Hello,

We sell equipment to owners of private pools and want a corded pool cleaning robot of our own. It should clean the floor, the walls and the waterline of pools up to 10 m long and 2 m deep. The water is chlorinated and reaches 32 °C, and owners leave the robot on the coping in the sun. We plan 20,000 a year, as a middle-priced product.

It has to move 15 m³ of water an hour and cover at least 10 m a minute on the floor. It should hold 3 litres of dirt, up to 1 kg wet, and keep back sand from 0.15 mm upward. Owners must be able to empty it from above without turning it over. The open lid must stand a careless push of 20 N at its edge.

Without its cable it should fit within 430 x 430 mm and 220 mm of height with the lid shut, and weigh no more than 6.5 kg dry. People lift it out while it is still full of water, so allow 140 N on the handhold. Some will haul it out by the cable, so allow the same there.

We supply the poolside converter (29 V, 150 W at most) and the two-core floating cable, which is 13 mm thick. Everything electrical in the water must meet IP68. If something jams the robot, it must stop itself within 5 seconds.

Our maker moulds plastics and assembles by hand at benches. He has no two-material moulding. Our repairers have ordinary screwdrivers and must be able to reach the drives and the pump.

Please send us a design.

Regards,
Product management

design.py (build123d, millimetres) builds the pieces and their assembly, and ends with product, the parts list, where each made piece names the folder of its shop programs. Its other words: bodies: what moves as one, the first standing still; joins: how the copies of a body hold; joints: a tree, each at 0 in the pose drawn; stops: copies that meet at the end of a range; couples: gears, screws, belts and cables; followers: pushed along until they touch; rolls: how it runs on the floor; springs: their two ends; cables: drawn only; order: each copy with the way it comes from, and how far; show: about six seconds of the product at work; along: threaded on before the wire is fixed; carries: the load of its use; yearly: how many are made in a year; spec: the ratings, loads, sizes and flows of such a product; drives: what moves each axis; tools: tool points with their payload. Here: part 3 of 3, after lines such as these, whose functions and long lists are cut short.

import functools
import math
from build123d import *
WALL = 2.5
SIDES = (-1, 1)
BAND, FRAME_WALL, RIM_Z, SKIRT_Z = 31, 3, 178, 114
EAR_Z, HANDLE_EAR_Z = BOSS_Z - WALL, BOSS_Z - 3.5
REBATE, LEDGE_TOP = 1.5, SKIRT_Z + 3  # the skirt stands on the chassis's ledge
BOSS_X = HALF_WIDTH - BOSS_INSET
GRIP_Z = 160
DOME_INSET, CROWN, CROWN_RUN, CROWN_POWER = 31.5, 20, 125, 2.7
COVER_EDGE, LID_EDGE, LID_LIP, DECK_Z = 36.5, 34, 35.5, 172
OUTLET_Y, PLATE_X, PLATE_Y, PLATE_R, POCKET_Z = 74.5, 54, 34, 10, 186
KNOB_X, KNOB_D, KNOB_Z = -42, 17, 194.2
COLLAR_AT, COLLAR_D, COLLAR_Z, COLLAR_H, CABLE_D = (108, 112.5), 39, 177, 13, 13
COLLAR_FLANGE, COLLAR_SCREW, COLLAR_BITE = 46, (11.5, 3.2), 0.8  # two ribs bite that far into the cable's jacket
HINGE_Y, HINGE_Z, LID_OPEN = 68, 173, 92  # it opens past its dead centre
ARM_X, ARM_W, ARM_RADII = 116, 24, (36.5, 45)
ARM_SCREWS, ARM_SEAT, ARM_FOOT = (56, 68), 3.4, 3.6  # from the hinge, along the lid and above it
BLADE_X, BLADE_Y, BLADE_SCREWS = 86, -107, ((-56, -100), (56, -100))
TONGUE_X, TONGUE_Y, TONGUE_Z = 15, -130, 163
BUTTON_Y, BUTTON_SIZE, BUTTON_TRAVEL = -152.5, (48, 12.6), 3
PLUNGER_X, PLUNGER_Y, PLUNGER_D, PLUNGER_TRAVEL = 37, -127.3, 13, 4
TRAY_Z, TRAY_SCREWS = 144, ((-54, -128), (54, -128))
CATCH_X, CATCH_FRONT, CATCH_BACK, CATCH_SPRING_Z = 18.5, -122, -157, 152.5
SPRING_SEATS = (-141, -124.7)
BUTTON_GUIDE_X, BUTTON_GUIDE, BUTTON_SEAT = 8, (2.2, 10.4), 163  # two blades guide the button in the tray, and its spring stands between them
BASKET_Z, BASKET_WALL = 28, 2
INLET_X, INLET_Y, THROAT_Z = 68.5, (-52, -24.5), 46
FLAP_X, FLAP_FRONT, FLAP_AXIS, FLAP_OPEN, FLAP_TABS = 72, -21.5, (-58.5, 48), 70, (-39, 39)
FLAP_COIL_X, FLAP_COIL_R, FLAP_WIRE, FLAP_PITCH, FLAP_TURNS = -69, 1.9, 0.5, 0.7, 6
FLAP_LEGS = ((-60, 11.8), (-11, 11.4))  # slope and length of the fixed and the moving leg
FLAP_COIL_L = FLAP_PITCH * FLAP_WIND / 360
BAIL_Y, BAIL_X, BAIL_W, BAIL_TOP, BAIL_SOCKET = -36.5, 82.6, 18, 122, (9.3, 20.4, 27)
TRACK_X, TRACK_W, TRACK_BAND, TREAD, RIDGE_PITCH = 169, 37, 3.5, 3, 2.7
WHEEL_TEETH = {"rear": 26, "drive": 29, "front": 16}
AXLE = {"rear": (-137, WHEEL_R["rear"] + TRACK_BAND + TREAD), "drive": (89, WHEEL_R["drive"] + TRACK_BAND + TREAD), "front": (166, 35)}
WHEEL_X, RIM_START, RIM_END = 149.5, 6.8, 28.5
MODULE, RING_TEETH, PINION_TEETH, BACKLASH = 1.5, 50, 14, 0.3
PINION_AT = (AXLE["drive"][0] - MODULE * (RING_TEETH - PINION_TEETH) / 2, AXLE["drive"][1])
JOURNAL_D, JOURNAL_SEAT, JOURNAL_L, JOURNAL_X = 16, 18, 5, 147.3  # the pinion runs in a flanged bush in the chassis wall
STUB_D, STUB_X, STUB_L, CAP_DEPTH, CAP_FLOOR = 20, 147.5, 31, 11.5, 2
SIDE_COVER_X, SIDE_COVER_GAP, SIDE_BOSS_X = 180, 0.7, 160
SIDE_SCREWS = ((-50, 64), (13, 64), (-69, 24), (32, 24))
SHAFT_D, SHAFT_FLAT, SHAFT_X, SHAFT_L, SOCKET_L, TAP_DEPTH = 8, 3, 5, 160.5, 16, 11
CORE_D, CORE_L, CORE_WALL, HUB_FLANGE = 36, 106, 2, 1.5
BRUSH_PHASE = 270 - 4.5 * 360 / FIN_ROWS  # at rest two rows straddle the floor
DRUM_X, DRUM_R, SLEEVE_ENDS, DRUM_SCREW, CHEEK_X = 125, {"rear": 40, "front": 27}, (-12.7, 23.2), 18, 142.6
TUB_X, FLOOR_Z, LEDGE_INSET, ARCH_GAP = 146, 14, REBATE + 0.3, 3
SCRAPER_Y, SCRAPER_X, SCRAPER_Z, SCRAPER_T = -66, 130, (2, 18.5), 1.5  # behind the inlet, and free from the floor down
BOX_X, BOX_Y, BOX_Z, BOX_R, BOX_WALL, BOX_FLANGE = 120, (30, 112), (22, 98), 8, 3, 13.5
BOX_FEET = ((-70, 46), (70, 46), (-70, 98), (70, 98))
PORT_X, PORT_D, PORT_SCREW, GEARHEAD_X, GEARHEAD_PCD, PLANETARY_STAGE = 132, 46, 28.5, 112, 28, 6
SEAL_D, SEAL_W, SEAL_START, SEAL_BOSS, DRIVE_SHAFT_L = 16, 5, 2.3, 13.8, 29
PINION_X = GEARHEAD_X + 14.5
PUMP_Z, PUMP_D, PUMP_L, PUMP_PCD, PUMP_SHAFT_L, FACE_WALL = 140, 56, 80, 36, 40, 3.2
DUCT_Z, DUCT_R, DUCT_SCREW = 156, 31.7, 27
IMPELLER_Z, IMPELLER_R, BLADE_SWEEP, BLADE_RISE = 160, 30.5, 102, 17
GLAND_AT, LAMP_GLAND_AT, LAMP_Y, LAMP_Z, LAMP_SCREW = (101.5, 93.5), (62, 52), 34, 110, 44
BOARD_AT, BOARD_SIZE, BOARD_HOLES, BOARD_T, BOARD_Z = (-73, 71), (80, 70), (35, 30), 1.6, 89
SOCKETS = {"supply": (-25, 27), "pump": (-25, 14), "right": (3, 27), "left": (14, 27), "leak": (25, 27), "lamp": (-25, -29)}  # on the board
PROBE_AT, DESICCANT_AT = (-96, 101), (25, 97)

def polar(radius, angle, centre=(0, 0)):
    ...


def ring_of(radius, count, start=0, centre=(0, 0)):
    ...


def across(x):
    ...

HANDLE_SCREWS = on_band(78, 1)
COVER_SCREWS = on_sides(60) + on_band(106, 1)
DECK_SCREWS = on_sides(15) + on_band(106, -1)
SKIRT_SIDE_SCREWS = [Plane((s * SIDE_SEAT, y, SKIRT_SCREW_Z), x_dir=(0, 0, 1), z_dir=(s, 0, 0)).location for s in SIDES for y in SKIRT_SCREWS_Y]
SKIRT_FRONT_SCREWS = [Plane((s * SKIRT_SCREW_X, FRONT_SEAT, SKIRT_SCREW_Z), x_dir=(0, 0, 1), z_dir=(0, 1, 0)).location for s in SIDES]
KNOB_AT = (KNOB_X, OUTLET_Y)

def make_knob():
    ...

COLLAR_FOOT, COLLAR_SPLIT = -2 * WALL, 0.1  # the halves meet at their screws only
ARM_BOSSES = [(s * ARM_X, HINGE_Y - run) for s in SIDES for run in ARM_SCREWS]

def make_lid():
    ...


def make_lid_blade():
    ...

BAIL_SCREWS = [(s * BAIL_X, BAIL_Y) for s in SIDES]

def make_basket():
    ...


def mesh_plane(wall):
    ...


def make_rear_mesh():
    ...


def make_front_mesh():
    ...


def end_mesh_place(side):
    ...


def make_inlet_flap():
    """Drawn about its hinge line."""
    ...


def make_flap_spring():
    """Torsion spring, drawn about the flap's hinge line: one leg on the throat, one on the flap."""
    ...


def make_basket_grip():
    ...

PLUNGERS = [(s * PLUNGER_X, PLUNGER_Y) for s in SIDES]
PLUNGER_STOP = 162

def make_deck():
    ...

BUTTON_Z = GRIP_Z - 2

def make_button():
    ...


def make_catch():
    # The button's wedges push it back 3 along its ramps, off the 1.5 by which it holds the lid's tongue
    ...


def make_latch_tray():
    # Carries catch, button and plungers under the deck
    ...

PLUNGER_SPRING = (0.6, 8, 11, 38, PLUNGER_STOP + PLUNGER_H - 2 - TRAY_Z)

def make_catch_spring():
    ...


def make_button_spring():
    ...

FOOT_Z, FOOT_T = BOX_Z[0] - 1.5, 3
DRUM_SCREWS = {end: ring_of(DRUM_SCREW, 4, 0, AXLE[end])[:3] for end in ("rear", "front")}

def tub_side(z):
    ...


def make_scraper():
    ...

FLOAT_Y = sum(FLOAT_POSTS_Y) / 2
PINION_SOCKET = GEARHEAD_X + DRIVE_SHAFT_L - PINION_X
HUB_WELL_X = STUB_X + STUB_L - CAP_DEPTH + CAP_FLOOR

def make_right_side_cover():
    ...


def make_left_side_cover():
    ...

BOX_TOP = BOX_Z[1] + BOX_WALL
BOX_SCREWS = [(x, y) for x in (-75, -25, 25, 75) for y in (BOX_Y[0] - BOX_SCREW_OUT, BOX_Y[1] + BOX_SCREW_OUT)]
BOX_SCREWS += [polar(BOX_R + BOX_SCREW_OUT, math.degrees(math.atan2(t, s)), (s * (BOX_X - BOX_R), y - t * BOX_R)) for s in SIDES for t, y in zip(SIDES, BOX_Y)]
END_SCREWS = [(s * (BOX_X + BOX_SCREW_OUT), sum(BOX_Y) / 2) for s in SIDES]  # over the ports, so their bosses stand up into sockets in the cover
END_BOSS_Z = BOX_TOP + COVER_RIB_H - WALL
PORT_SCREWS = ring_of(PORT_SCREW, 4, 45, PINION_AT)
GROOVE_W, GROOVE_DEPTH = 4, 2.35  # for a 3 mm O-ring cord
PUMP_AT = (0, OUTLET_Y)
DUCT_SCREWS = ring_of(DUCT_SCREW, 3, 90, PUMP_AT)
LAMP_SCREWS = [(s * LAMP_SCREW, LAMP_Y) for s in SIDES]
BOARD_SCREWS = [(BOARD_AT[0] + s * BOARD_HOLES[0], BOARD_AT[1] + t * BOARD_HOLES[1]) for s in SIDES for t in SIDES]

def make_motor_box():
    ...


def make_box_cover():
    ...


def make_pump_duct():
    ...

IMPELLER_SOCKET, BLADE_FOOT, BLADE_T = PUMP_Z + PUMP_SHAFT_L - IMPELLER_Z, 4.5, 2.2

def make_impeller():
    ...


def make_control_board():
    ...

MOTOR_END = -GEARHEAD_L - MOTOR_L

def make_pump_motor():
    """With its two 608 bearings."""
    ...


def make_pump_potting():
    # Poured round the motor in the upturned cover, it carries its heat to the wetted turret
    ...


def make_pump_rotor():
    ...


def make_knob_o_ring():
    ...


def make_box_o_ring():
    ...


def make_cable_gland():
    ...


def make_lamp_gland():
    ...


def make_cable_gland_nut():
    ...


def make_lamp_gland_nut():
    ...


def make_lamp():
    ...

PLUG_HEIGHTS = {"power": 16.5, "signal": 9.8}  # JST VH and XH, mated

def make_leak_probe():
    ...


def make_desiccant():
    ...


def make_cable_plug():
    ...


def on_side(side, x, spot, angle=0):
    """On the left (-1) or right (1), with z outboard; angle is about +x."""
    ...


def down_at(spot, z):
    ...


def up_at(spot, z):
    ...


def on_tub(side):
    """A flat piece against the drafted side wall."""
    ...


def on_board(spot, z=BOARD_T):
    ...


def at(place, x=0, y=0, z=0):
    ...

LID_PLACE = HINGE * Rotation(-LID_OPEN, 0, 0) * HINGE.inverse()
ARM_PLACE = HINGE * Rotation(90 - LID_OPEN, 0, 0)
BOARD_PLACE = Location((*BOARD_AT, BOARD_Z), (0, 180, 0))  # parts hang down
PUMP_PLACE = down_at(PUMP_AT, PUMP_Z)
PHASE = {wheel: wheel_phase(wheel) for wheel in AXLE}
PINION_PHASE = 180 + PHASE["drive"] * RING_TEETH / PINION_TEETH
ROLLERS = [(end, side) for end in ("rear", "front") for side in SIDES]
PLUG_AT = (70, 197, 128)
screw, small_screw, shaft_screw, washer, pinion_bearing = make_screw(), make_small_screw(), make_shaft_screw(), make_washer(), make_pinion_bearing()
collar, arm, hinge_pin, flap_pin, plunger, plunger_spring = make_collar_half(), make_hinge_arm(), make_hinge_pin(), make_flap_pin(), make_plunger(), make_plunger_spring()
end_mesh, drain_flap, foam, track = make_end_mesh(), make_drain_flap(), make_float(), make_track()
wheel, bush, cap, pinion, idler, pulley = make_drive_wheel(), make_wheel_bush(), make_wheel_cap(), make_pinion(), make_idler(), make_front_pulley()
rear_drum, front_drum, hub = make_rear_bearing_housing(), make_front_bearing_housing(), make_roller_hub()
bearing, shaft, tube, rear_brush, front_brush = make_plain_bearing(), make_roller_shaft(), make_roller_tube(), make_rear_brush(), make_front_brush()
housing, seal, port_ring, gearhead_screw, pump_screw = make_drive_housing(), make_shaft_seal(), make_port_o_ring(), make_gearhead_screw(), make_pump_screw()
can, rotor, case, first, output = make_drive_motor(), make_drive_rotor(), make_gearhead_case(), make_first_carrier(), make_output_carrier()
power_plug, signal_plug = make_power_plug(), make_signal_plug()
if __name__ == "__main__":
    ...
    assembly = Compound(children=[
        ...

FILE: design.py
        down_at(KNOB_AT, KNOB_Z) * make_knob(),  # Knob-1
        down_at(KNOB_AT, KNOB_Z - 0.65) * make_knob_o_ring(),  # Knob O-ring-1
        *[Location((*COLLAR_AT, COLLAR_Z), angle) * collar for angle in (180, 0)],  # Collar half
        Location() * make_deck(),  # Deck-1
        LID_PLACE * make_lid(),  # Lid-1
        LID_PLACE * make_lid_blade(),  # Lid blade-1
        *[Pos(s * ARM_X, 0, 0) * ARM_PLACE * arm for s in SIDES],  # Hinge arm
        *[on_side(s, ARM_X - 16, (HINGE_Y, HINGE_Z)) * hinge_pin for s in SIDES],  # Hinge pin
        Location() * make_button(),  # Button-1
        Location() * make_catch(),  # Catch-1
        Location() * make_latch_tray(),  # Latch tray-1
        Location((0, SPRING_SEATS[1], CATCH_SPRING_Z), (90, 0, 0)) * make_catch_spring(),  # Catch spring-1
        down_at((0, BUTTON_Y), TRAY_Z) * make_button_spring(),  # Button spring-1
        *[down_at(spot, PLUNGER_STOP) * plunger for spot in PLUNGERS],  # Plunger
        *[down_at(spot, TRAY_Z) * plunger_spring for spot in PLUNGERS],  # Plunger spring
        Location() * make_basket(),  # Basket-1
        mesh_plane("rear").location * make_rear_mesh(),  # Rear mesh-1
        mesh_plane("front").location * make_front_mesh(),  # Front mesh-1
        *[end_mesh_place(s) * end_mesh for s in SIDES],  # End mesh
        Location((0, *FLAP_AXIS)) * make_inlet_flap(),  # Inlet flap-1
        Location((FLAP_COIL_X, *FLAP_AXIS)) * make_flap_spring(),  # Flap spring-1
        *[on_side(s, 56.5, FLAP_AXIS) * flap_pin for s in SIDES],  # Flap pin
        Location((0, BAIL_Y, 0)) * make_basket_grip(),  # Basket grip-1
        *[on_tub(s) * drain_flap for s in SIDES],  # Drain flap
        Location((0, SCRAPER_Y + SCRAPER_T / 2, 0), (90, 0, 0)) * make_scraper(),  # Scraper-1
        *[Location((s * BOSS_X, FLOAT_Y, LEDGE_TOP), 90 - 90 * s) * foam for s in SIDES],  # Float
        *[across(s * TRACK_X).location * track for s in SIDES],  # Track
        *[on_side(s, WHEEL_X, AXLE["drive"], PHASE["drive"]) * wheel for s in SIDES],  # Drive wheel
        *[on_side(s, STUB_X, AXLE["drive"]) * bush for s in SIDES],  # Wheel bush
        *[on_side(s, STUB_X + STUB_L, AXLE["drive"]) * cap for s in SIDES],  # Wheel cap
        *[on_side(s, PINION_X, PINION_AT, PINION_PHASE) * pinion for s in SIDES],  # Pinion
        *[on_side(s, JOURNAL_X, PINION_AT) * pinion_bearing for s in SIDES],  # Pinion bearing
        *[on_side(s, WHEEL_X, AXLE["rear"], PHASE["rear"]) * idler for s in SIDES],  # Idler
        *[on_side(s, WHEEL_X, AXLE["front"], PHASE["front"]) * pulley for s in SIDES],  # Front pulley
        across(-SIDE_COVER_X).location * make_left_side_cover(),  # Left side cover-1
        across(SIDE_COVER_X).location * make_right_side_cover(),  # Right side cover-1
        *[on_side(s, DRUM_X, AXLE["rear"], 90 - 90 * s) * rear_drum for s in SIDES],  # Rear bearing housing
        *[on_side(s, DRUM_X, AXLE["front"], 90 - 90 * s) * front_drum for s in SIDES],  # Front bearing housing
        *[on_side(s, DRUM_X + z, AXLE[end]) * Rotation(turn, 0, 0) * bearing for end, s in ROLLERS for z, turn in zip(SLEEVE_ENDS, (180, 0))],  # Plain bearing
        *[on_side(s, SHAFT_X, AXLE[end], PHASE[end]) * shaft for end, s in ROLLERS],  # Roller shaft
        *[on_side(s, SHAFT_X + HUB_FLANGE, AXLE[end]) * tube for end, s in ROLLERS],  # Roller tube
        *[on_side(s, SHAFT_X + z, AXLE[end], PHASE[end]) * Rotation(turn, 0, 0) * hub for end, s in ROLLERS for z, turn in ((0, 0), (CORE_L, 180))],  # Roller hub
        *[on_side(s, SHAFT_X - 1, AXLE[end]) * washer for end, s in ROLLERS],  # Washer
        *[on_side(s, 0, AXLE["rear"], BRUSH_PHASE) * rear_brush for s in SIDES],  # Rear brush
        *[on_side(s, 0, AXLE["front"], BRUSH_PHASE) * front_brush for s in SIDES],  # Front brush
        Location() * make_motor_box(),  # Motor box-1
        Location() * make_box_cover(),  # Box cover-1
        Location((0, 0, BOX_Z[1] - GROOVE_DEPTH / 2)) * make_box_o_ring(),  # Box O-ring-1
        *[on_side(s, GEARHEAD_X, PINION_AT) * housing for s in SIDES],  # Drive housing
        *[on_side(s, BOX_X + 1.6, PINION_AT) * port_ring for s in SIDES],  # Port O-ring
        *[on_side(s, GEARHEAD_X, PINION_AT) * can for s in SIDES],  # Drive motor
        *[on_side(s, GEARHEAD_X, PINION_AT) * rotor for s in SIDES],  # Drive rotor
        *[on_side(s, GEARHEAD_X, PINION_AT) * case for s in SIDES],  # Gearhead case
        *[on_side(s, GEARHEAD_X, PINION_AT) * first for s in SIDES],  # First carrier
        *[on_side(s, GEARHEAD_X, PINION_AT, PINION_PHASE) * output for s in SIDES],  # Output carrier
        PUMP_PLACE * make_pump_motor(),  # Pump motor-1
        PUMP_PLACE * make_pump_rotor(),  # Pump rotor-1
        Location() * make_pump_potting(),  # Pump potting-1
        *[face * Pos(0, 0, SEAL_START + k * SEAL_W) * seal for face in (*[on_side(s, GEARHEAD_X, PINION_AT) for s in SIDES], PUMP_PLACE) for k in (1, 0)],  # Shaft seal
        down_at(PUMP_AT, DUCT_Z) * make_pump_duct(),  # Pump duct-1
        down_at(PUMP_AT, IMPELLER_Z) * make_impeller(),  # Impeller-1
        BOARD_PLACE * make_control_board(),  # Control board-1
        *[on_board(SOCKETS[name]) * power_plug for name in ("supply", "pump")],  # Power plug
        *[on_board(SOCKETS[name]) * signal_plug for name in ("right", "left", "lamp", "leak")],  # Signal plug
        down_at(GLAND_AT, BOX_TOP) * make_cable_gland(),  # Cable gland-1
        down_at(GLAND_AT, BOX_Z[1]) * make_cable_gland_nut(),  # Cable gland nut-1
        down_at(LAMP_GLAND_AT, BOX_TOP) * make_lamp_gland(),  # Lamp gland-1
        down_at(LAMP_GLAND_AT, BOX_Z[1]) * make_lamp_gland_nut(),  # Lamp gland nut-1
        down_at((0, LAMP_Y), LAMP_Z) * make_lamp(),  # Lamp-1
        down_at(PROBE_AT, BOX_Z[0] + BOX_WALL) * make_leak_probe(),  # Leak probe-1
        down_at(DESICCANT_AT, BOX_Z[0] + BOX_WALL) * make_desiccant(),  # Desiccant-1
        Location(PLUG_AT) * make_cable_plug(),  # Cable plug-1
        *[up_at(spot, EAR_Z) * screw for spot in COVER_SCREWS + DECK_SCREWS],  # Screw
        *[up_at(spot, TRAY_Z - WALL) * screw for spot in TRAY_SCREWS],  # Screw
        *[down_at(spot, BOX_TOP) * screw for spot in BOX_SCREWS],  # Screw
        *[on_side(s, PORT_X + 3, spot) * screw for s in SIDES for spot in PORT_SCREWS],  # Screw
        *[down_at(spot, DUCT_Z + WALL) * screw for spot in DUCT_SCREWS],  # Screw
        *[up_at(spot, FOOT_Z - FOOT_T) * screw for spot in BOX_FEET],  # Screw
        *[on_side(s, tub_side(spot[1]) + 0.03, spot) * screw for end, s in ROLLERS for spot in DRUM_SCREWS[end]],  # Screw
        *[on_side(s, SIDE_BOSS_X + WALL, spot) * screw for s in SIDES for spot in SIDE_SCREWS],  # Screw
        *[on_side(s, HUB_WELL_X + CAP_FLOOR, AXLE["drive"]) * screw for s in SIDES],  # Screw
        *[up_at(spot, HANDLE_EAR_Z) * screw for spot in HANDLE_SCREWS],  # Screw
        *[place * screw for place in SKIRT_SIDE_SCREWS + SKIRT_FRONT_SCREWS],  # Screw
        *[down_at(spot, END_BOSS_Z + WALL) * screw for spot in END_SCREWS],  # Screw
        *[Plane((COLLAR_AT[0] - s * COLLAR_SCREW[0], COLLAR_AT[1] + s * 2.2, COLLAR_Z + COLLAR_SCREW[1]), z_dir=(0, s, 0)).location * small_screw for s in SIDES],  # Small screw
        *[LID_PLACE * up_at(spot, HINGE_Z + ARM_SEAT - ARM_FOOT) * small_screw for spot in ARM_BOSSES],  # Small screw
        *[LID_PLACE * up_at(spot, RIM_Z - 2) * small_screw for spot in BLADE_SCREWS],  # Small screw
        *[up_at(spot, BOARD_Z - BOARD_T) * small_screw for spot in BOARD_SCREWS],  # Small screw
        *[down_at(spot, LAMP_Z + 2) * small_screw for spot in LAMP_SCREWS],  # Small screw
        *[up_at(spot, BASKET_Z - BASKET_WALL) * small_screw for spot in BAIL_SCREWS],  # Small screw
        *[on_side(s, SHAFT_X - 1, AXLE[end]) * Rotation(180, 0, 0) * shaft_screw for end, s in ROLLERS],  # Shaft screw
        *[on_side(s, WHEEL_X + SOCKET_L + WALL, AXLE[end]) * shaft_screw for end, s in ROLLERS],  # Shaft screw
        *[on_side(s, PINION_X + PINION_SOCKET + WALL, PINION_AT) * shaft_screw for s in SIDES],  # Shaft screw
        down_at(PUMP_AT, IMPELLER_Z + IMPELLER_SOCKET + 3) * shaft_screw,  # Shaft screw-11
        *[on_side(s, GEARHEAD_X + FACE_WALL, spot) * gearhead_screw for s in SIDES for spot in ring_of(GEARHEAD_PCD / 2, 4, 0, PINION_AT)],  # Gearhead screw
        *[down_at(spot, PUMP_Z + FACE_WALL) * pump_screw for spot in ring_of(PUMP_PCD / 2, 4, 45, PUMP_AT)],  # Pump screw
    ])


def copies(name, first, count=1):
    return [f"{name}-{n}" for n in range(first, first + count)]


def made(name, material, finish, **more):
    return {name: {"folder": name.lower().replace(" ", "_"), "material": material, "finish": finish, **more}}


def bought(name, what, material=None, finish=None, grams=None, **more):
    facts = {"bought": what, "material": material, "finish": finish, "grams": grams, **more}
    return {name: {key: value for key, value in facts.items() if value}}


def thread(d, pitch, z0, z1, spot=(0, 0), male=False):
    return {"male": male, "d": d, "pitch": pitch, "from": [*spot, z0], "to": [*spot, z1]}


def put(names, way=None, travel=None, **more):
    return {"put": [names] if isinstance(names, str) else names, **({"from": list(way), "travel": travel} if way else {}), **more}


def hinge(name, point, axis=(1, 0, 0), **more):
    return {"name": name, "type": "hinge", "on": "frame", "moves": name, "at": list(point), "axis": list(axis), **more}


def slide(name, point, axis, travel, **more):
    return {"name": name, "type": "slide", "on": "frame", "moves": name, "at": list(point), "axis": list(axis), "range": [0, travel], **more}


def lead(d, finish, *points):
    return {"d": d, "finish": finish, "through": [["frame", list(point), list(way)] for point, way in points]}


UP, DOWN, AHEAD, BACK, RIGHT, LEFT = (0, 0, 1), (0, 0, -1), (0, 1, 0), (0, -1, 0), (1, 0, 0), (-1, 0, 0)
HANDS = ((1, -1, "left"), (2, 1, "right"))  # copy number, side, name
SLATE, BLACK, WHITE, DARK = "#56707f plastic", "#14161c plastic", "#f4f5f9 plastic", "#2a2d35 plastic"
GEARMOTOR = "brushed motor 24 V 15 W, 4750 rpm, with two-stage planetary gear 36:1, 36 mm"
PUMP_MOTOR = "brushed motor 24 V 75 W, 2800 rpm, 56 mm, ball bearings, with 105 C thermal cut-out"
MESHES = (("Rear mesh-1", BACK), ("Front mesh-1", AHEAD), ("End mesh-1", LEFT), ("End mesh-2", RIGHT))
ROLLER_NUMBERS = {roller: n for n, roller in enumerate(ROLLERS, 1)}


def roller_copies(end, number, side):
    n = ROLLER_NUMBERS[end, side]
    return n, f"{'Idler' if end == 'rear' else 'Front pulley'}-{number}", f"{end.capitalize()} brush-{number}"


def side_bodies(number, side, hand):
    bodies = {
        f"{hand} track": [f"Drive wheel-{number}"],
        f"{hand} pinion": [f"Pinion-{number}", f"Output carrier-{number}", f"Shaft screw-{8 + number}"],
        f"{hand} first stage": [f"First carrier-{number}"],
        f"{hand} rotor": [f"Drive rotor-{number}"],
    }
    for end in ("rear", "front"):
        n, wheel, sleeve = roller_copies(end, number, side)
        bodies[f"{hand} {end} brush"] = [wheel, sleeve, f"Roller shaft-{n}", f"Roller tube-{n}", *copies("Roller hub", 2 * n - 1, 2), f"Washer-{n}", f"Shaft screw-{n}", f"Shaft screw-{4 + n}"]
    return bodies


def side_joints(number, side, hand):
    return [
        hinge(f"{hand} track", (side * TRACK_X, *AXLE["drive"])),
        *[hinge(f"{hand} {name}", (side * x, *PINION_AT)) for name, x in (("pinion", GEARHEAD_X), ("first stage", GEARHEAD_X - 18), ("rotor", GEARHEAD_X - 50))],
        *[hinge(f"{hand} {end} brush", (side * DRUM_X, *AXLE[end])) for end in ("rear", "front")],
    ]


def side_couples(number, side, hand):
    return [
        {"follows": f"{hand} pinion", "drive": f"{hand} track", "ratio": RING_TEETH / PINION_TEETH, "between": [f"Pinion-{number}", f"Drive wheel-{number}"]},
        {"follows": f"{hand} first stage", "drive": f"{hand} pinion", "ratio": PLANETARY_STAGE, "between": [f"First carrier-{number}", f"Output carrier-{number}"], "unit": True},
        {"follows": f"{hand} rotor", "drive": f"{hand} first stage", "ratio": PLANETARY_STAGE, "between": [f"Drive rotor-{number}", f"First carrier-{number}"], "unit": True},
        *[{"follows": f"{hand} {end} brush", "drive": f"{hand} track", "ratio": WHEEL_TEETH["drive"] / WHEEL_TEETH[end],
           "between": [roller_copies(end, number, side)[1], f"Drive wheel-{number}"], "belt": f"Track-{number}"} for end in ("rear", "front")],
    ]


def drive_steps(number, side, hand):
    out, inward = (side, 0, 0), (-side, 0, 0)
    return [
        {"group": f"{hand} drive", "steps": [
            put(f"Drive housing-{number}"),
            *[put(name, inward, 15) for name in copies("Shaft seal", 2 * number - 1, 2)],
            put([f"{name}-{number}" for name in ("Gearhead case", "Drive motor", "Drive rotor", "First carrier", "Output carrier")], inward, 35),
            put(copies("Gearhead screw", 4 * number - 3, 4), out, 30),
            put(f"Port O-ring-{number}", inward, 95),
        ]},
    ]

def roller_steps(end, number, side, hand):
    n, _, sleeve = roller_copies(end, number, side)
    out, inward = (side, 0, 0), (-side, 0, 0)
    return [
        {"group": f"{hand} {end} roller", "steps": [
            put(f"{end.capitalize()} bearing housing-{number}"), put(f"Plain bearing-{2 * n - 1}", inward, 8), put(f"Plain bearing-{2 * n}", out, 8),
            put(f"Roller shaft-{n}", out, 150), put(f"Roller hub-{2 * n}", inward, 110), put(f"Roller tube-{n}", inward, 110), put(f"Roller hub-{2 * n - 1}", inward, 15),
            put(f"Washer-{n}", inward, 5), put(f"Shaft screw-{n}", inward, 12), put(sleeve, inward, 115),
        ]},
        put(f"@{hand} {end} roller", DOWN, 90),
        put(copies("Screw", 35 + 3 * n, 3), out, 20),
    ]


def wheel_steps(number, side, hand):
    out = (side, 0, 0)
    return [
        put(f"Wheel bush-{number}", out, 35), put(f"Drive wheel-{number}", out, 35), put(f"Wheel cap-{number}", out, 15),
        put([f"Idler-{number}", f"Front pulley-{number}"], out, 25), put([f"Shaft screw-{4 + number}", f"Shaft screw-{6 + number}"], out, 25),
        put(f"Track-{number}", out, 40), put(f"{hand.capitalize()} side cover-1", out, 30), put([*copies("Screw", 46 + 4 * number, 4), f"Screw-{57 + number}"], out, 40),
    ]


def plug_top(name, y=0):
    return at(on_board(SOCKETS[name]), 0, y, PLUG_HEIGHTS["power" if name in ("supply", "pump") else "signal"])


def motor_lead(name, side, s, colour):
    """Down from its plug and into the end of a gearmotor, by a loop above the floor that reaches the cover where it lies beside the box."""
    plug, tag, z = plug_top(name, 1.25 * s), (side * (GEARHEAD_X + MOTOR_END - 3), PINION_AT[0] + 9 * s, PINION_AT[1]), 35 + side * (5 + s)
    if side > 0:
        way = [((plug[0] + 16, 101 + s, z), RIGHT), ((50, 101 + s, z), RIGHT), ((58, 93, z), BACK), ((50, 85, z), LEFT), ((22, 85, z), LEFT), ((13 + 2 * s, tag[1] + 7, z + 6), BACK)]
    else:
        way = [((plug[0] + 16, 83 + s, z), RIGHT), ((14, 83 + s, z), RIGHT), ((23, tag[1] + 6, z), BACK), ((12, tag[1], z), LEFT), ((-8, tag[1], z + 3), (-1, 0, 0.4))]
    return lead(1.6, colour, (plug, DOWN), *way, (tag, (side, 0, 0)))


POLES = ((1, "red rubber"), (-1, "black rubber"))

# Rails: 29 V, 5.2 A at most, from the poolside converter, whose button cuts all power; through cable plug, cable and gland to J1 and a 6.3 A fuse.
#        The converter steps its voltage to send commands, which U2 reads through a divider. The 24 V motors are pulsed at 83% at most.
#        3.3 V, 50 mA, from the step-down converter U1, for the controller U2 and the six-axis sensor U3.
#        12 V, 5 mA, from a Zener diode, for the gate driver U6.
# Pump motor (3.6 A): switch Q1 with freewheel diode, pulsed at 20 kHz, two leads from J2. The shunt's amplifier U7 feeds the comparator of U2,
#        which ends each pulse at 4.7 A; after 4 s at that limit U2 stops all motors. U2 also shortens the pulses to hold the supply to 5 A.
#        Out of the water the pump takes under 1 A, and U2 then stops all motors.
# Right and left gearmotor (0.8 A, limited to 1.4 A): bridges U4 and U5, two leads each from J3 and J4. Each bridge reports its current
#        to an analogue input of U2, which stops all motors when a track is overloaded for 4 s.
# Lamp (60 mA): switch Q2, a two-core lead from J5 through the small gland. Leak probe: a two-core lead from J6 to an input of U2.
# The 18 m floating cable and the converter are left out: a tail ends in the cable plug
cables = [
    lead(CABLE_D, "#a3a5a3 rubber", ((*GLAND_AT, BOX_Z[1] - 6), UP), ((*GLAND_AT, BOX_TOP + 22), UP), ((*COLLAR_AT, COLLAR_Z + COLLAR_FOOT), UP), ((*COLLAR_AT, COLLAR_Z + COLLAR_H), UP),
         ((90, 151, 229), (-0.42, 0.9, 0)), ((71, 193, 175), (-0.02, 0.1, -1)), (PLUG_AT, DOWN)),
    *[lead(2.6, colour, ((GLAND_AT[0], GLAND_AT[1] + 2 * s, BOX_Z[1] - 6), DOWN), ((GLAND_AT[0] - 26, GLAND_AT[1] + 2 * s, 52), LEFT), ((-26, GLAND_AT[1] + 3 + 2 * s, 52), LEFT), (plug_top("supply", 2 * s), UP))
      for s, colour in POLES],
    *[lead(2.2, colour, (plug_top("pump", 2 * s), DOWN), ((-30, OUTLET_Y + 10 + 3 * s, 47), RIGHT), ((-9, OUTLET_Y + 1 + 12 * s, 46), (1, 0.5 * s - 0.5, 0)), ((0, OUTLET_Y + 14 * s, PUMP_Z - PUMP_L - 4), UP))
      for s, colour in POLES],
    *[motor_lead(hand, side, s, colour) for _, side, hand in HANDS for s, colour in POLES],
    lead(4, "black rubber", (plug_top("lamp"), DOWN), ((-32, 39, 64), RIGHT), ((40, 42, 74), (1, 0.25, 0.2)), ((*LAMP_GLAND_AT, BOX_TOP - 9), UP), ((*LAMP_GLAND_AT, BOX_TOP + 16), UP),
         ((46, 43, 137), (-0.87, -0.49, 0)), ((30, LAMP_Y, LAMP_Z + 10), DOWN)),
    lead(2.4, "grey rubber", (plug_top("leak"), DOWN), ((-84, 105, 60), RIGHT), ((0, 105, 60), RIGHT), ((8, 105, 53), DOWN), ((0, 105, 46), LEFT), ((-55, 105, 46), LEFT),
         ((PROBE_AT[0] + 10, PROBE_AT[1] + 3, BOX_Z[0] + BOX_WALL + 2.5), LEFT)),  # with a service loop
]

product = {
    "name": "Pool cleaning robot",
    "yearly": 20000,
    "pieces": {
        **made("Chassis", "ABS", DARK), **made("Frame", "ASA", SLATE), **made("Handle", "ASA", SLATE), **made("Top cover", "ASA", BLACK),
        **made("Outlet plate", "ASA", "#6d8a9b plastic"), **made("Knob", "acetal (POM)", WHITE), **made("Collar half", "acetal (POM)", "#c5d6e6 plastic"),
        **made("Deck", "ABS", WHITE), **made("Lid", "PC", BLACK), **made("Lid blade", "PC", "clear"), **made("Hinge arm", "PP-GF30", BLACK),
        **made("Button", "acetal (POM)", WHITE), **made("Catch", "acetal (POM)", WHITE), **made("Latch tray", "ABS", DARK), **made("Plunger", "acetal (POM)", WHITE),
        **made("Catch spring", "stainless steel 304", "stainless steel"), **made("Button spring", "stainless steel 304", "stainless steel"), **made("Plunger spring", "stainless steel 304", "stainless steel"),
        **made("Basket", "PP", WHITE), **made("Inlet flap", "PP", WHITE), **made("Basket grip", "PC", "clear"),
        **made("Rear mesh", "fabric", "#b9c4d8 fabric"), **made("Front mesh", "fabric", "#b9c4d8 fabric"), **made("End mesh", "fabric", "#b9c4d8 fabric"),  # woven polypropylene, the same polymer as the basket, with openings of 100 micrometres, drawn as solid sheet
        **made("Flap spring", "stainless spring steel 301", "stainless steel", flexible=True),
        **made("Drain flap", "silicone", "#8a939b rubber"), **made("Scraper", "rubber EPDM", "#8a939b rubber"), **made("Float", "foam", "#dfe3e6 foam"),
        **made("Track", "TPU", "#b4c6d4 rubber"), **made("Drive wheel", "PP-GF30", "#5b636b plastic"), **made("Wheel bush", "acetal (POM)", WHITE), **made("Wheel cap", "acetal (POM)", DARK),
        **made("Pinion", "acetal (POM)", WHITE), **made("Idler", "PP-GF30", DARK), **made("Front pulley", "PP-GF30", DARK),
        **made("Left side cover", "ASA", DARK), **made("Right side cover", "ASA", DARK), **made("Rear bearing housing", "ABS", DARK), **made("Front bearing housing", "ABS", DARK),
        **made("Roller shaft", "stainless steel 316", "stainless steel", threads=[thread(4, 0.7, 0, TAP_DEPTH), thread(4, 0.7, SHAFT_L, SHAFT_L - TAP_DEPTH)]),
        **made("Roller tube", "ABS", WHITE), **made("Roller hub", "ABS", WHITE),
        **made("Rear brush", "TPE", "#d3d8e2 rubber"), **made("Front brush", "TPE", "#d3d8e2 rubber"),
        **made("Motor box", "PC", BLACK), **made("Box cover", "PC", BLACK), **made("Drive housing", "PC", BLACK),
        **made("Pump duct", "ABS", BLACK), **made("Impeller", "PP-GF30", "#d2c55e plastic"), **made("Control board", "FR4", "green"),
        **bought("Drive motor", GEARMOTOR, "steel", "zinc steel", 140), **bought("Drive rotor", GEARMOTOR, "steel", "copper", 75),
        **bought("Gearhead case", GEARMOTOR, "steel", "steel", 100, threads=[thread(3, 0.5, 0, -7, spot) for spot in ring_of(GEARHEAD_PCD / 2, 4)]),
        **bought("First carrier", GEARMOTOR, "steel", "steel", 16),
        **bought("Output carrier", GEARMOTOR, "stainless steel 316", "stainless steel", 35, threads=[thread(4, 0.7, DRIVE_SHAFT_L, DRIVE_SHAFT_L - TAP_DEPTH)]),
        **bought("Pump motor", PUMP_MOTOR, "steel", "blackened steel", 480, threads=[thread(4, 0.7, 0, -9, spot) for spot in ring_of(PUMP_PCD / 2, 4, 45)]),
        **bought("Pump rotor", PUMP_MOTOR, "stainless steel 316", "copper", 320, threads=[thread(4, 0.7, PUMP_SHAFT_L, PUMP_SHAFT_L - TAP_DEPTH)]),
        **bought("Shaft seal", "rotary lip seal 8 x 16 x 5, FKM", "rubber FKM", "brown rubber", 1.2),
        **bought("Box O-ring", "O-ring 200 x 3, EPDM", "rubber EPDM", "black rubber", 5), **bought("Port O-ring", "ORING 42.5x2"), **bought("Knob O-ring", "ORING 12x1.5"),
        **bought("Plain bearing", "flanged polymer plain bush 8 x 10 x 5.5", "acetal (POM)", "#d8c98a plastic", 0.4),
        **bought("Pinion bearing", "flanged polymer plain bush 16 x 18 x 6", "PA6", "#3a3d42 plastic", 0.7),
        **bought("Pump potting", "thermally conductive silicone potting compound, 1.5 W/m K", "silicone", "grey rubber", 17),
        **bought("Cable gland", "IP68 cable gland M20 x 1.5 with sealing washer", "PA6", WHITE, 11, threads=[thread(20, 1.5, 0, -9, male=True)]),
        **bought("Cable gland nut", "lock nut M20 x 1.5", "PA6", WHITE, 2, threads=[thread(20, 1.5, 0, -4.5)]),
        **bought("Lamp gland", "IP68 cable gland M12 x 1.5 with sealing washer", "PA6", WHITE, 4, threads=[thread(12, 1.5, 0, -9, male=True)]),
        **bought("Lamp gland nut", "lock nut M12 x 1.5", "PA6", WHITE, 1, threads=[thread(12, 1.5, 0, -4.5)]),
        **bought("Lamp", "potted LED bar 29 V 1.7 W, IP68", "PC", "clear", 14),
        **bought("Power plug", "JST VH two-pole header with keyed plug, 10 A", "PA6", WHITE, 1.5), **bought("Signal plug", "JST XH two-pole header with keyed plug, 3 A", "PA6", WHITE, 0.7),  # soldered header and plug drawn as one
        **bought("Leak probe", "two-electrode water probe", "ABS", "green plastic", 2), **bought("Desiccant", "silica gel sachet 5 g", "card", "tan", 5),
        **bought("Cable plug", "watertight two-pole cable plug 10 A, IP68", "PA6", "#a3a5a3 plastic", 12),
        **bought("Screw", "TAPPING 3.5x13", "stainless steel 316", "stainless steel"), **bought("Small screw", "TAPPING 2.9x9.5", "stainless steel 316", "stainless steel"),
        **bought("Shaft screw", "A4 pan head screw M4 x 10 with a locking patch", "stainless steel 316", "stainless steel", 1.9, threads=[thread(4, 0.7, 0, -10, male=True)]),
        **bought("Gearhead screw", "A4 sealing screw M3 x 8 with O-ring under its head", "stainless steel 316", "stainless steel", 0.8, threads=[thread(3, 0.5, 0, -8, male=True)]),  # ring left off
        **bought("Pump screw", "A4 sealing screw M4 x 10 with O-ring under its head", "stainless steel 316", "stainless steel", 2, threads=[thread(4, 0.7, 0, -10, male=True)]),  # ring left off
        **bought("Washer", "DIN 9021 washer 4.3 x 12 x 1, A4", "stainless steel 316", "stainless steel", 0.8),
        **bought("Hinge pin", "centre-grooved pin ISO 8742, 4 x 32, A4", "stainless steel 316", "stainless steel", 3.2),
        **bought("Flap pin", "half-length grooved pin ISO 8745, 2 x 18, A4", "stainless steel 316", "stainless steel", 0.4),
    },
    "bodies": {
        "frame": ["Chassis-1"],
        "lid": ["Lid-1", "Lid blade-1", *copies("Hinge arm", 1, 2), *copies("Hinge pin", 1, 2), *copies("Small screw", 3, 6)],
        "impeller": ["Impeller-1", "Pump rotor-1", "Shaft screw-11"],
        "inlet flap": ["Inlet flap-1"], "knob": ["Knob-1"], "button": ["Button-1"], "catch": ["Catch-1"], "left plunger": ["Plunger-1"], "right plunger": ["Plunger-2"],
        **side_bodies(*HANDS[0]), **side_bodies(*HANDS[1]),
    },
    "joins": [
        *[[f"Hinge pin-{n}", f"Hinge arm-{n}", "press"] for n in (1, 2)], *[[name, "Basket-1", "press"] for name in copies("Flap pin", 1, 2)],
        *[[name, "Basket-1", "weld"] for name, _ in MESHES],  # a hot bar fuses the weave to the frame all round each window
        ["Basket-1", "Deck-1", "rests"], ["Scraper-1", "Chassis-1", "snap"], *[["Pump potting-1", name, "glue"] for name in ("Box cover-1", "Pump motor-1")],
        *[[name, "Chassis-1", "press"] for name in copies("Drain flap", 1, 2) + copies("Pinion bearing", 1, 2)],
        *[[name, f"{end.capitalize()} bearing housing-{number}", "press"] for end in ("rear", "front") for number, side, _ in HANDS for name in copies("Plain bearing", 2 * ROLLER_NUMBERS[end, side] - 1, 2)],
        *[[roller_copies(end, number, side)[2], f"Roller tube-{ROLLER_NUMBERS[end, side]}", "press"] for end in ("rear", "front") for number, side, _ in HANDS],
        *[[f"Roller hub-{n}", f"Roller tube-{(n + 1) // 2}", "glue"] for n in range(1, 9)],
        *[[f"Shaft seal-{n}", holder, "press"] for n, holder in enumerate(["Drive housing-1"] * 2 + ["Drive housing-2"] * 2 + ["Box cover-1"] * 2, 1)],
        *[[name, "Control board-1", "solder"] for name in copies("Power plug", 1, 2) + copies("Signal plug", 1, 4)],
        ["Leak probe-1", "Motor box-1", "glue"], ["Desiccant-1", "Motor box-1", "glue"],
    ],
    "joints": [
        *side_joints(*HANDS[0]), *side_joints(*HANDS[1]),
        hinge("impeller", (*PUMP_AT, PUMP_Z), UP),
        hinge("lid", (0, HINGE_Y, HINGE_Z), range=[0, LID_OPEN], after={"button": BUTTON_TRAVEL}, holds_by="hand"),  # 0 is open, where it leans on its stop; shut, the catch holds it
        hinge("inlet flap", (0, *FLAP_AXIS), range=[0, FLAP_OPEN], holds_by="load"),
        hinge("knob", (*KNOB_AT, KNOB_Z), UP, range=[0, 90], holds_by=["Knob O-ring-1", "Knob-1"]),
        slide("button", (0, BUTTON_Y, BUTTON_Z), DOWN, BUTTON_TRAVEL), slide("catch", (0, TONGUE_Y, TRAY_Z), BACK, BUTTON_TRAVEL),
        *[slide(f"{hand} plunger", (side * PLUNGER_X, PLUNGER_Y, DECK_Z), DOWN, PLUNGER_TRAVEL) for _, side, hand in HANDS],
    ],
    "stops": [
        {"joint": "lid", "at": 0, "between": ["Hinge arm-1", "Top cover-1"]}, {"joint": "lid", "at": LID_OPEN, "between": ["Lid-1", "Deck-1"]},
        *[{"joint": "inlet flap", "at": end, "between": ["Inlet flap-1", "Basket-1"]} for end in (0, FLAP_OPEN)],
        *[{"joint": "knob", "at": end, "between": ["Knob-1", "Top cover-1"]} for end in (0, 90)],
        {"joint": "button", "at": 0, "between": ["Button-1", "Frame-1"]}, {"joint": "button", "at": BUTTON_TRAVEL, "between": ["Button-1", "Latch tray-1"]},
    ],
    "couples": [*side_couples(*HANDS[0]), *side_couples(*HANDS[1])],
    "followers": [
        {"joint": "catch", "between": ["Catch-1", "Button-1"], "toward": -1},
        *[{"joint": f"{hand} plunger", "between": [f"Plunger-{number}", "Lid-1"], "toward": -1} for number, _, hand in HANDS],
    ],
    "springs": [
        {"copy": "Catch spring-1", "from": ["frame", [0, SPRING_SEATS[0], CATCH_SPRING_Z]], "to": ["catch", [0, SPRING_SEATS[1], CATCH_SPRING_Z]]},
        {"copy": "Button spring-1", "from": ["frame", [0, BUTTON_Y, TRAY_Z]], "to": ["button", [0, BUTTON_Y, BUTTON_SEAT]]},
        *[{"copy": f"Plunger spring-{number}", "from": ["frame", [side * PLUNGER_X, PLUNGER_Y, TRAY_Z]], "to": [f"{hand} plunger", [side * PLUNGER_X, PLUNGER_Y, TRAY_Z + PLUNGER_SPRING[4]]]} for number, side, hand in HANDS],
        {"copy": "Flap spring-1", "from": ["frame", [FLAP_COIL_X + FLAP_COIL_L, *polar(FLAP_LEGS[0][1], FLAP_LEGS[0][0], polar(FLAP_COIL_R, FLAP_LEGS[0][0] - 90, FLAP_AXIS))]],
         "to": ["inlet flap", [FLAP_COIL_X, *polar(FLAP_LEGS[1][1], FLAP_LEGS[1][0], polar(FLAP_COIL_R, FLAP_LEGS[1][0] + 90, FLAP_AXIS))]]},
    ],
    "drives": [
        *[{"joint": f"{hand} track", "by": [f"Drive motor-{number}", f"Drive rotor-{number}"], "rated": 2, "peak": 4.8, "speed": 222} for number, _, hand in HANDS],
        {"joint": "impeller", "by": ["Pump motor-1", "Pump rotor-1"], "rated": 0.25, "peak": 0.35, "speed": 16800},
    ],
    "tools": [{"on": "Basket-1", "at": [0, BAIL_Y, BASKET_Z + 20], "payload_kg": 1}],
    "rolls": {"along": [0, 1, 0], "wheels": [[f"{hand} rear brush", f"Rear brush-{number}"] for number, _, hand in HANDS], "driven_by": "left rear brush"},
    "cables": cables,
    "order": [
        *drive_steps(*HANDS[0]), *drive_steps(*HANDS[1]),
        {"group": "board", "steps": [put("Control board-1"), put(copies("Power plug", 1, 2) + copies("Signal plug", 1, 4), DOWN, 10)]},
        {"group": "box cover", "steps": [
            put("Box cover-1"), put("Shaft seal-5", DOWN, 60), put("Shaft seal-6", DOWN, 60), put(["Pump motor-1", "Pump rotor-1"], DOWN, 90), put(copies("Pump screw", 1, 4), UP, 25),
            put("Pump potting-1", in_place="poured"),
            put(["Cable gland-1", "Lamp gland-1"], UP, 15), put(["Cable gland nut-1", "Lamp gland nut-1"], DOWN, 12),
            put("@board", DOWN, 20), put(copies("Small screw", 9, 4), DOWN, 20), put("Lamp-1", UP, 15), put(copies("Small screw", 13, 2), UP, 20),
        ]},
        {"group": "motor unit", "steps": [
            put("Motor box-1"), put(["Leak probe-1", "Desiccant-1"], UP, 80),
            *[step for number, side, hand in HANDS for step in (put(f"@{hand} drive", (side, 0, 0), 105), put(copies("Screw", 19 + 4 * number, 4), (side, 0, 0), 15))],
            put("Box O-ring-1", UP, 10), put("@box cover", UP, 50), put(copies("Screw", 11, 12) + copies("Screw", 68, 2), UP, 20),  # the leads are plugged in while the cover lies beside the box
            put("Pump duct-1", UP, 30), put(copies("Screw", 31, 3), UP, 40), put("Impeller-1", UP, 30), put("Shaft screw-11", UP, 15),
            {"group": "collar", "steps": [put("Collar half-1"), put("Collar half-2", AHEAD, 20), put("Small screw-1", BACK, 25), put("Small screw-2", AHEAD, 25)]}, put("@collar", UP, 10),
        ]},
        {"group": "cover", "steps": [
            put("Top cover-1"), put("Outlet plate-1", UP, 20, turn={"at": [PLATE_X, OUTLET_Y, RIM_Z + CROWN], "axis": [0, 1, 0], "angle": 30}), put("Knob O-ring-1", UP, 8),
            put("Knob-1", UP, 20, turn={"at": [*KNOB_AT, KNOB_Z], "axis": list(UP), "angle": 90}),
            put(copies("Hinge arm", 1, 2), path=[[0, -12, -10], [0, -60, 0]]), *[put(f"Hinge pin-{number}", (side, 0, 0), 50) for number, side, _ in HANDS],
        ]},
        {"group": "lid", "steps": [put("Lid-1"), put("Lid blade-1", BACK, 20), put(copies("Small screw", 7, 2), BACK, 20)]},
        {"group": "top", "steps": [
            put("Frame-1"), put("Handle-1", DOWN, 70), put(copies("Screw", 60, 2), DOWN, 20), put("@cover", DOWN, 140), put(copies("Screw", 1, 4), DOWN, 20), put("Button-1", DOWN, 30),
            put("Deck-1", DOWN, 70), put(copies("Screw", 5, 4), DOWN, 20),
            put(copies("Plunger", 1, 2), DOWN, 20), put(copies("Plunger spring", 1, 2), DOWN, 35),
            {"group": "latch", "steps": [put("Latch tray-1"), put("Catch-1", UP, 20), put("Catch spring-1", UP, 25), put("Button spring-1", UP, 10)]},
            put("@latch", DOWN, 35), put(copies("Screw", 9, 2), DOWN, 20), put("@lid", AHEAD, 30), put(copies("Small screw", 3, 4), BACK, 20),
        ]},
        {"group": "basket", "steps": [
            put("Basket-1"), *[put(name, way, 45) for name, way in MESHES], put("Inlet flap-1", UP, 130), put("Flap spring-1", UP, 140),
            *[put(f"Flap pin-{number}", path=[[side * 22, 0, 0], [0, 0, 130]]) for number, side, _ in HANDS], put("Basket grip-1", UP, 155), put(copies("Small screw", 15, 2), DOWN, 15),
        ]},
        put("Chassis-1"), put("Scraper-1", DOWN, 12), *[put(f"Drain flap-{number}", (side, 0, 0), 20) for number, side, _ in HANDS],
        *[put(f"Pinion bearing-{number}", (side, 0, 0), 10) for number, side, _ in HANDS], put("@motor unit", UP, 140),
        *[step for number, side, _ in HANDS for step in (put(f"Pinion-{number}", (side, 0, 0), 40), put(f"Shaft screw-{8 + number}", (side, 0, 0), 35))],
        put(copies("Screw", 34, 4), DOWN, 20),  # the pinions have lined the unit up with its bearings
        *[step for end in ("rear", "front") for hand in HANDS for step in roller_steps(end, *hand)],
        *wheel_steps(*HANDS[0]), *wheel_steps(*HANDS[1]),
        put(copies("Float", 1, 2), UP, 45), put("@top", UP, 90),
        *[put(copies("Screw", first, 2), way, 20) for first, way in ((62, LEFT), (64, RIGHT), (66, AHEAD))],
        put("@basket", UP, 160), put("Cable plug-1", AHEAD, 20),  # the leads go in with their motors, the tail with the collar
    ],
    "show": [
        {"move": {"button": BUTTON_TRAVEL}, "seconds": 0.3},
        {"move": {"lid": LID_OPEN}, "seconds": 1},
        {"move": {"button": 0}, "seconds": 0.2},
        {"light": True, "move": {"impeller": -720, "inlet flap": 50}, "seconds": 0.5},
        {"move": {"left track": 360, "right track": 360, "impeller": -3600}, "seconds": 2, "steady": True},
        {"move": {"left track": 0, "right track": 0, "impeller": -6480}, "seconds": 2, "steady": True},
        {"move": {"button": BUTTON_TRAVEL, "inlet flap": 0}, "seconds": 0.3},
        {"move": {"lid": 0}, "seconds": 1},
        {"move": {"button": 0}, "seconds": 0.2},
    ],
    "carries": [{"on": ["Basket-1"], "newtons": 10}],
    "spec": {"grams": 5750, "size": [375, None, None], "volts": 29, "watts": 150, "ip": 68,
             "flows": [{"of": "water", "bar": 0.02, "in": [0, sum(INLET_Y) / 2, FLOOR_Z + 2], "out": [0, OUTLET_Y + 20, POCKET_Z - 1], "open": {"inlet flap": FLAP_OPEN, "lid": LID_OPEN}}],
             "loads": [{"on": "Handle-1", "newtons": 140, "way": list(UP), "at": [0, 162, GRIP_Z]},  # lifted out full of water
                       {"on": "Collar half-1", "newtons": 140, "way": list(UP), "at": [COLLAR_AT[0], COLLAR_AT[1] - CABLE_D / 2, COLLAR_Z + COLLAR_SCREW[1]]},  # or hauled out by the cable
                       {"on": "Basket grip-1", "newtons": 46, "way": list(UP), "at": [0, BAIL_Y, BAIL_TOP - 3.2]}]},
}
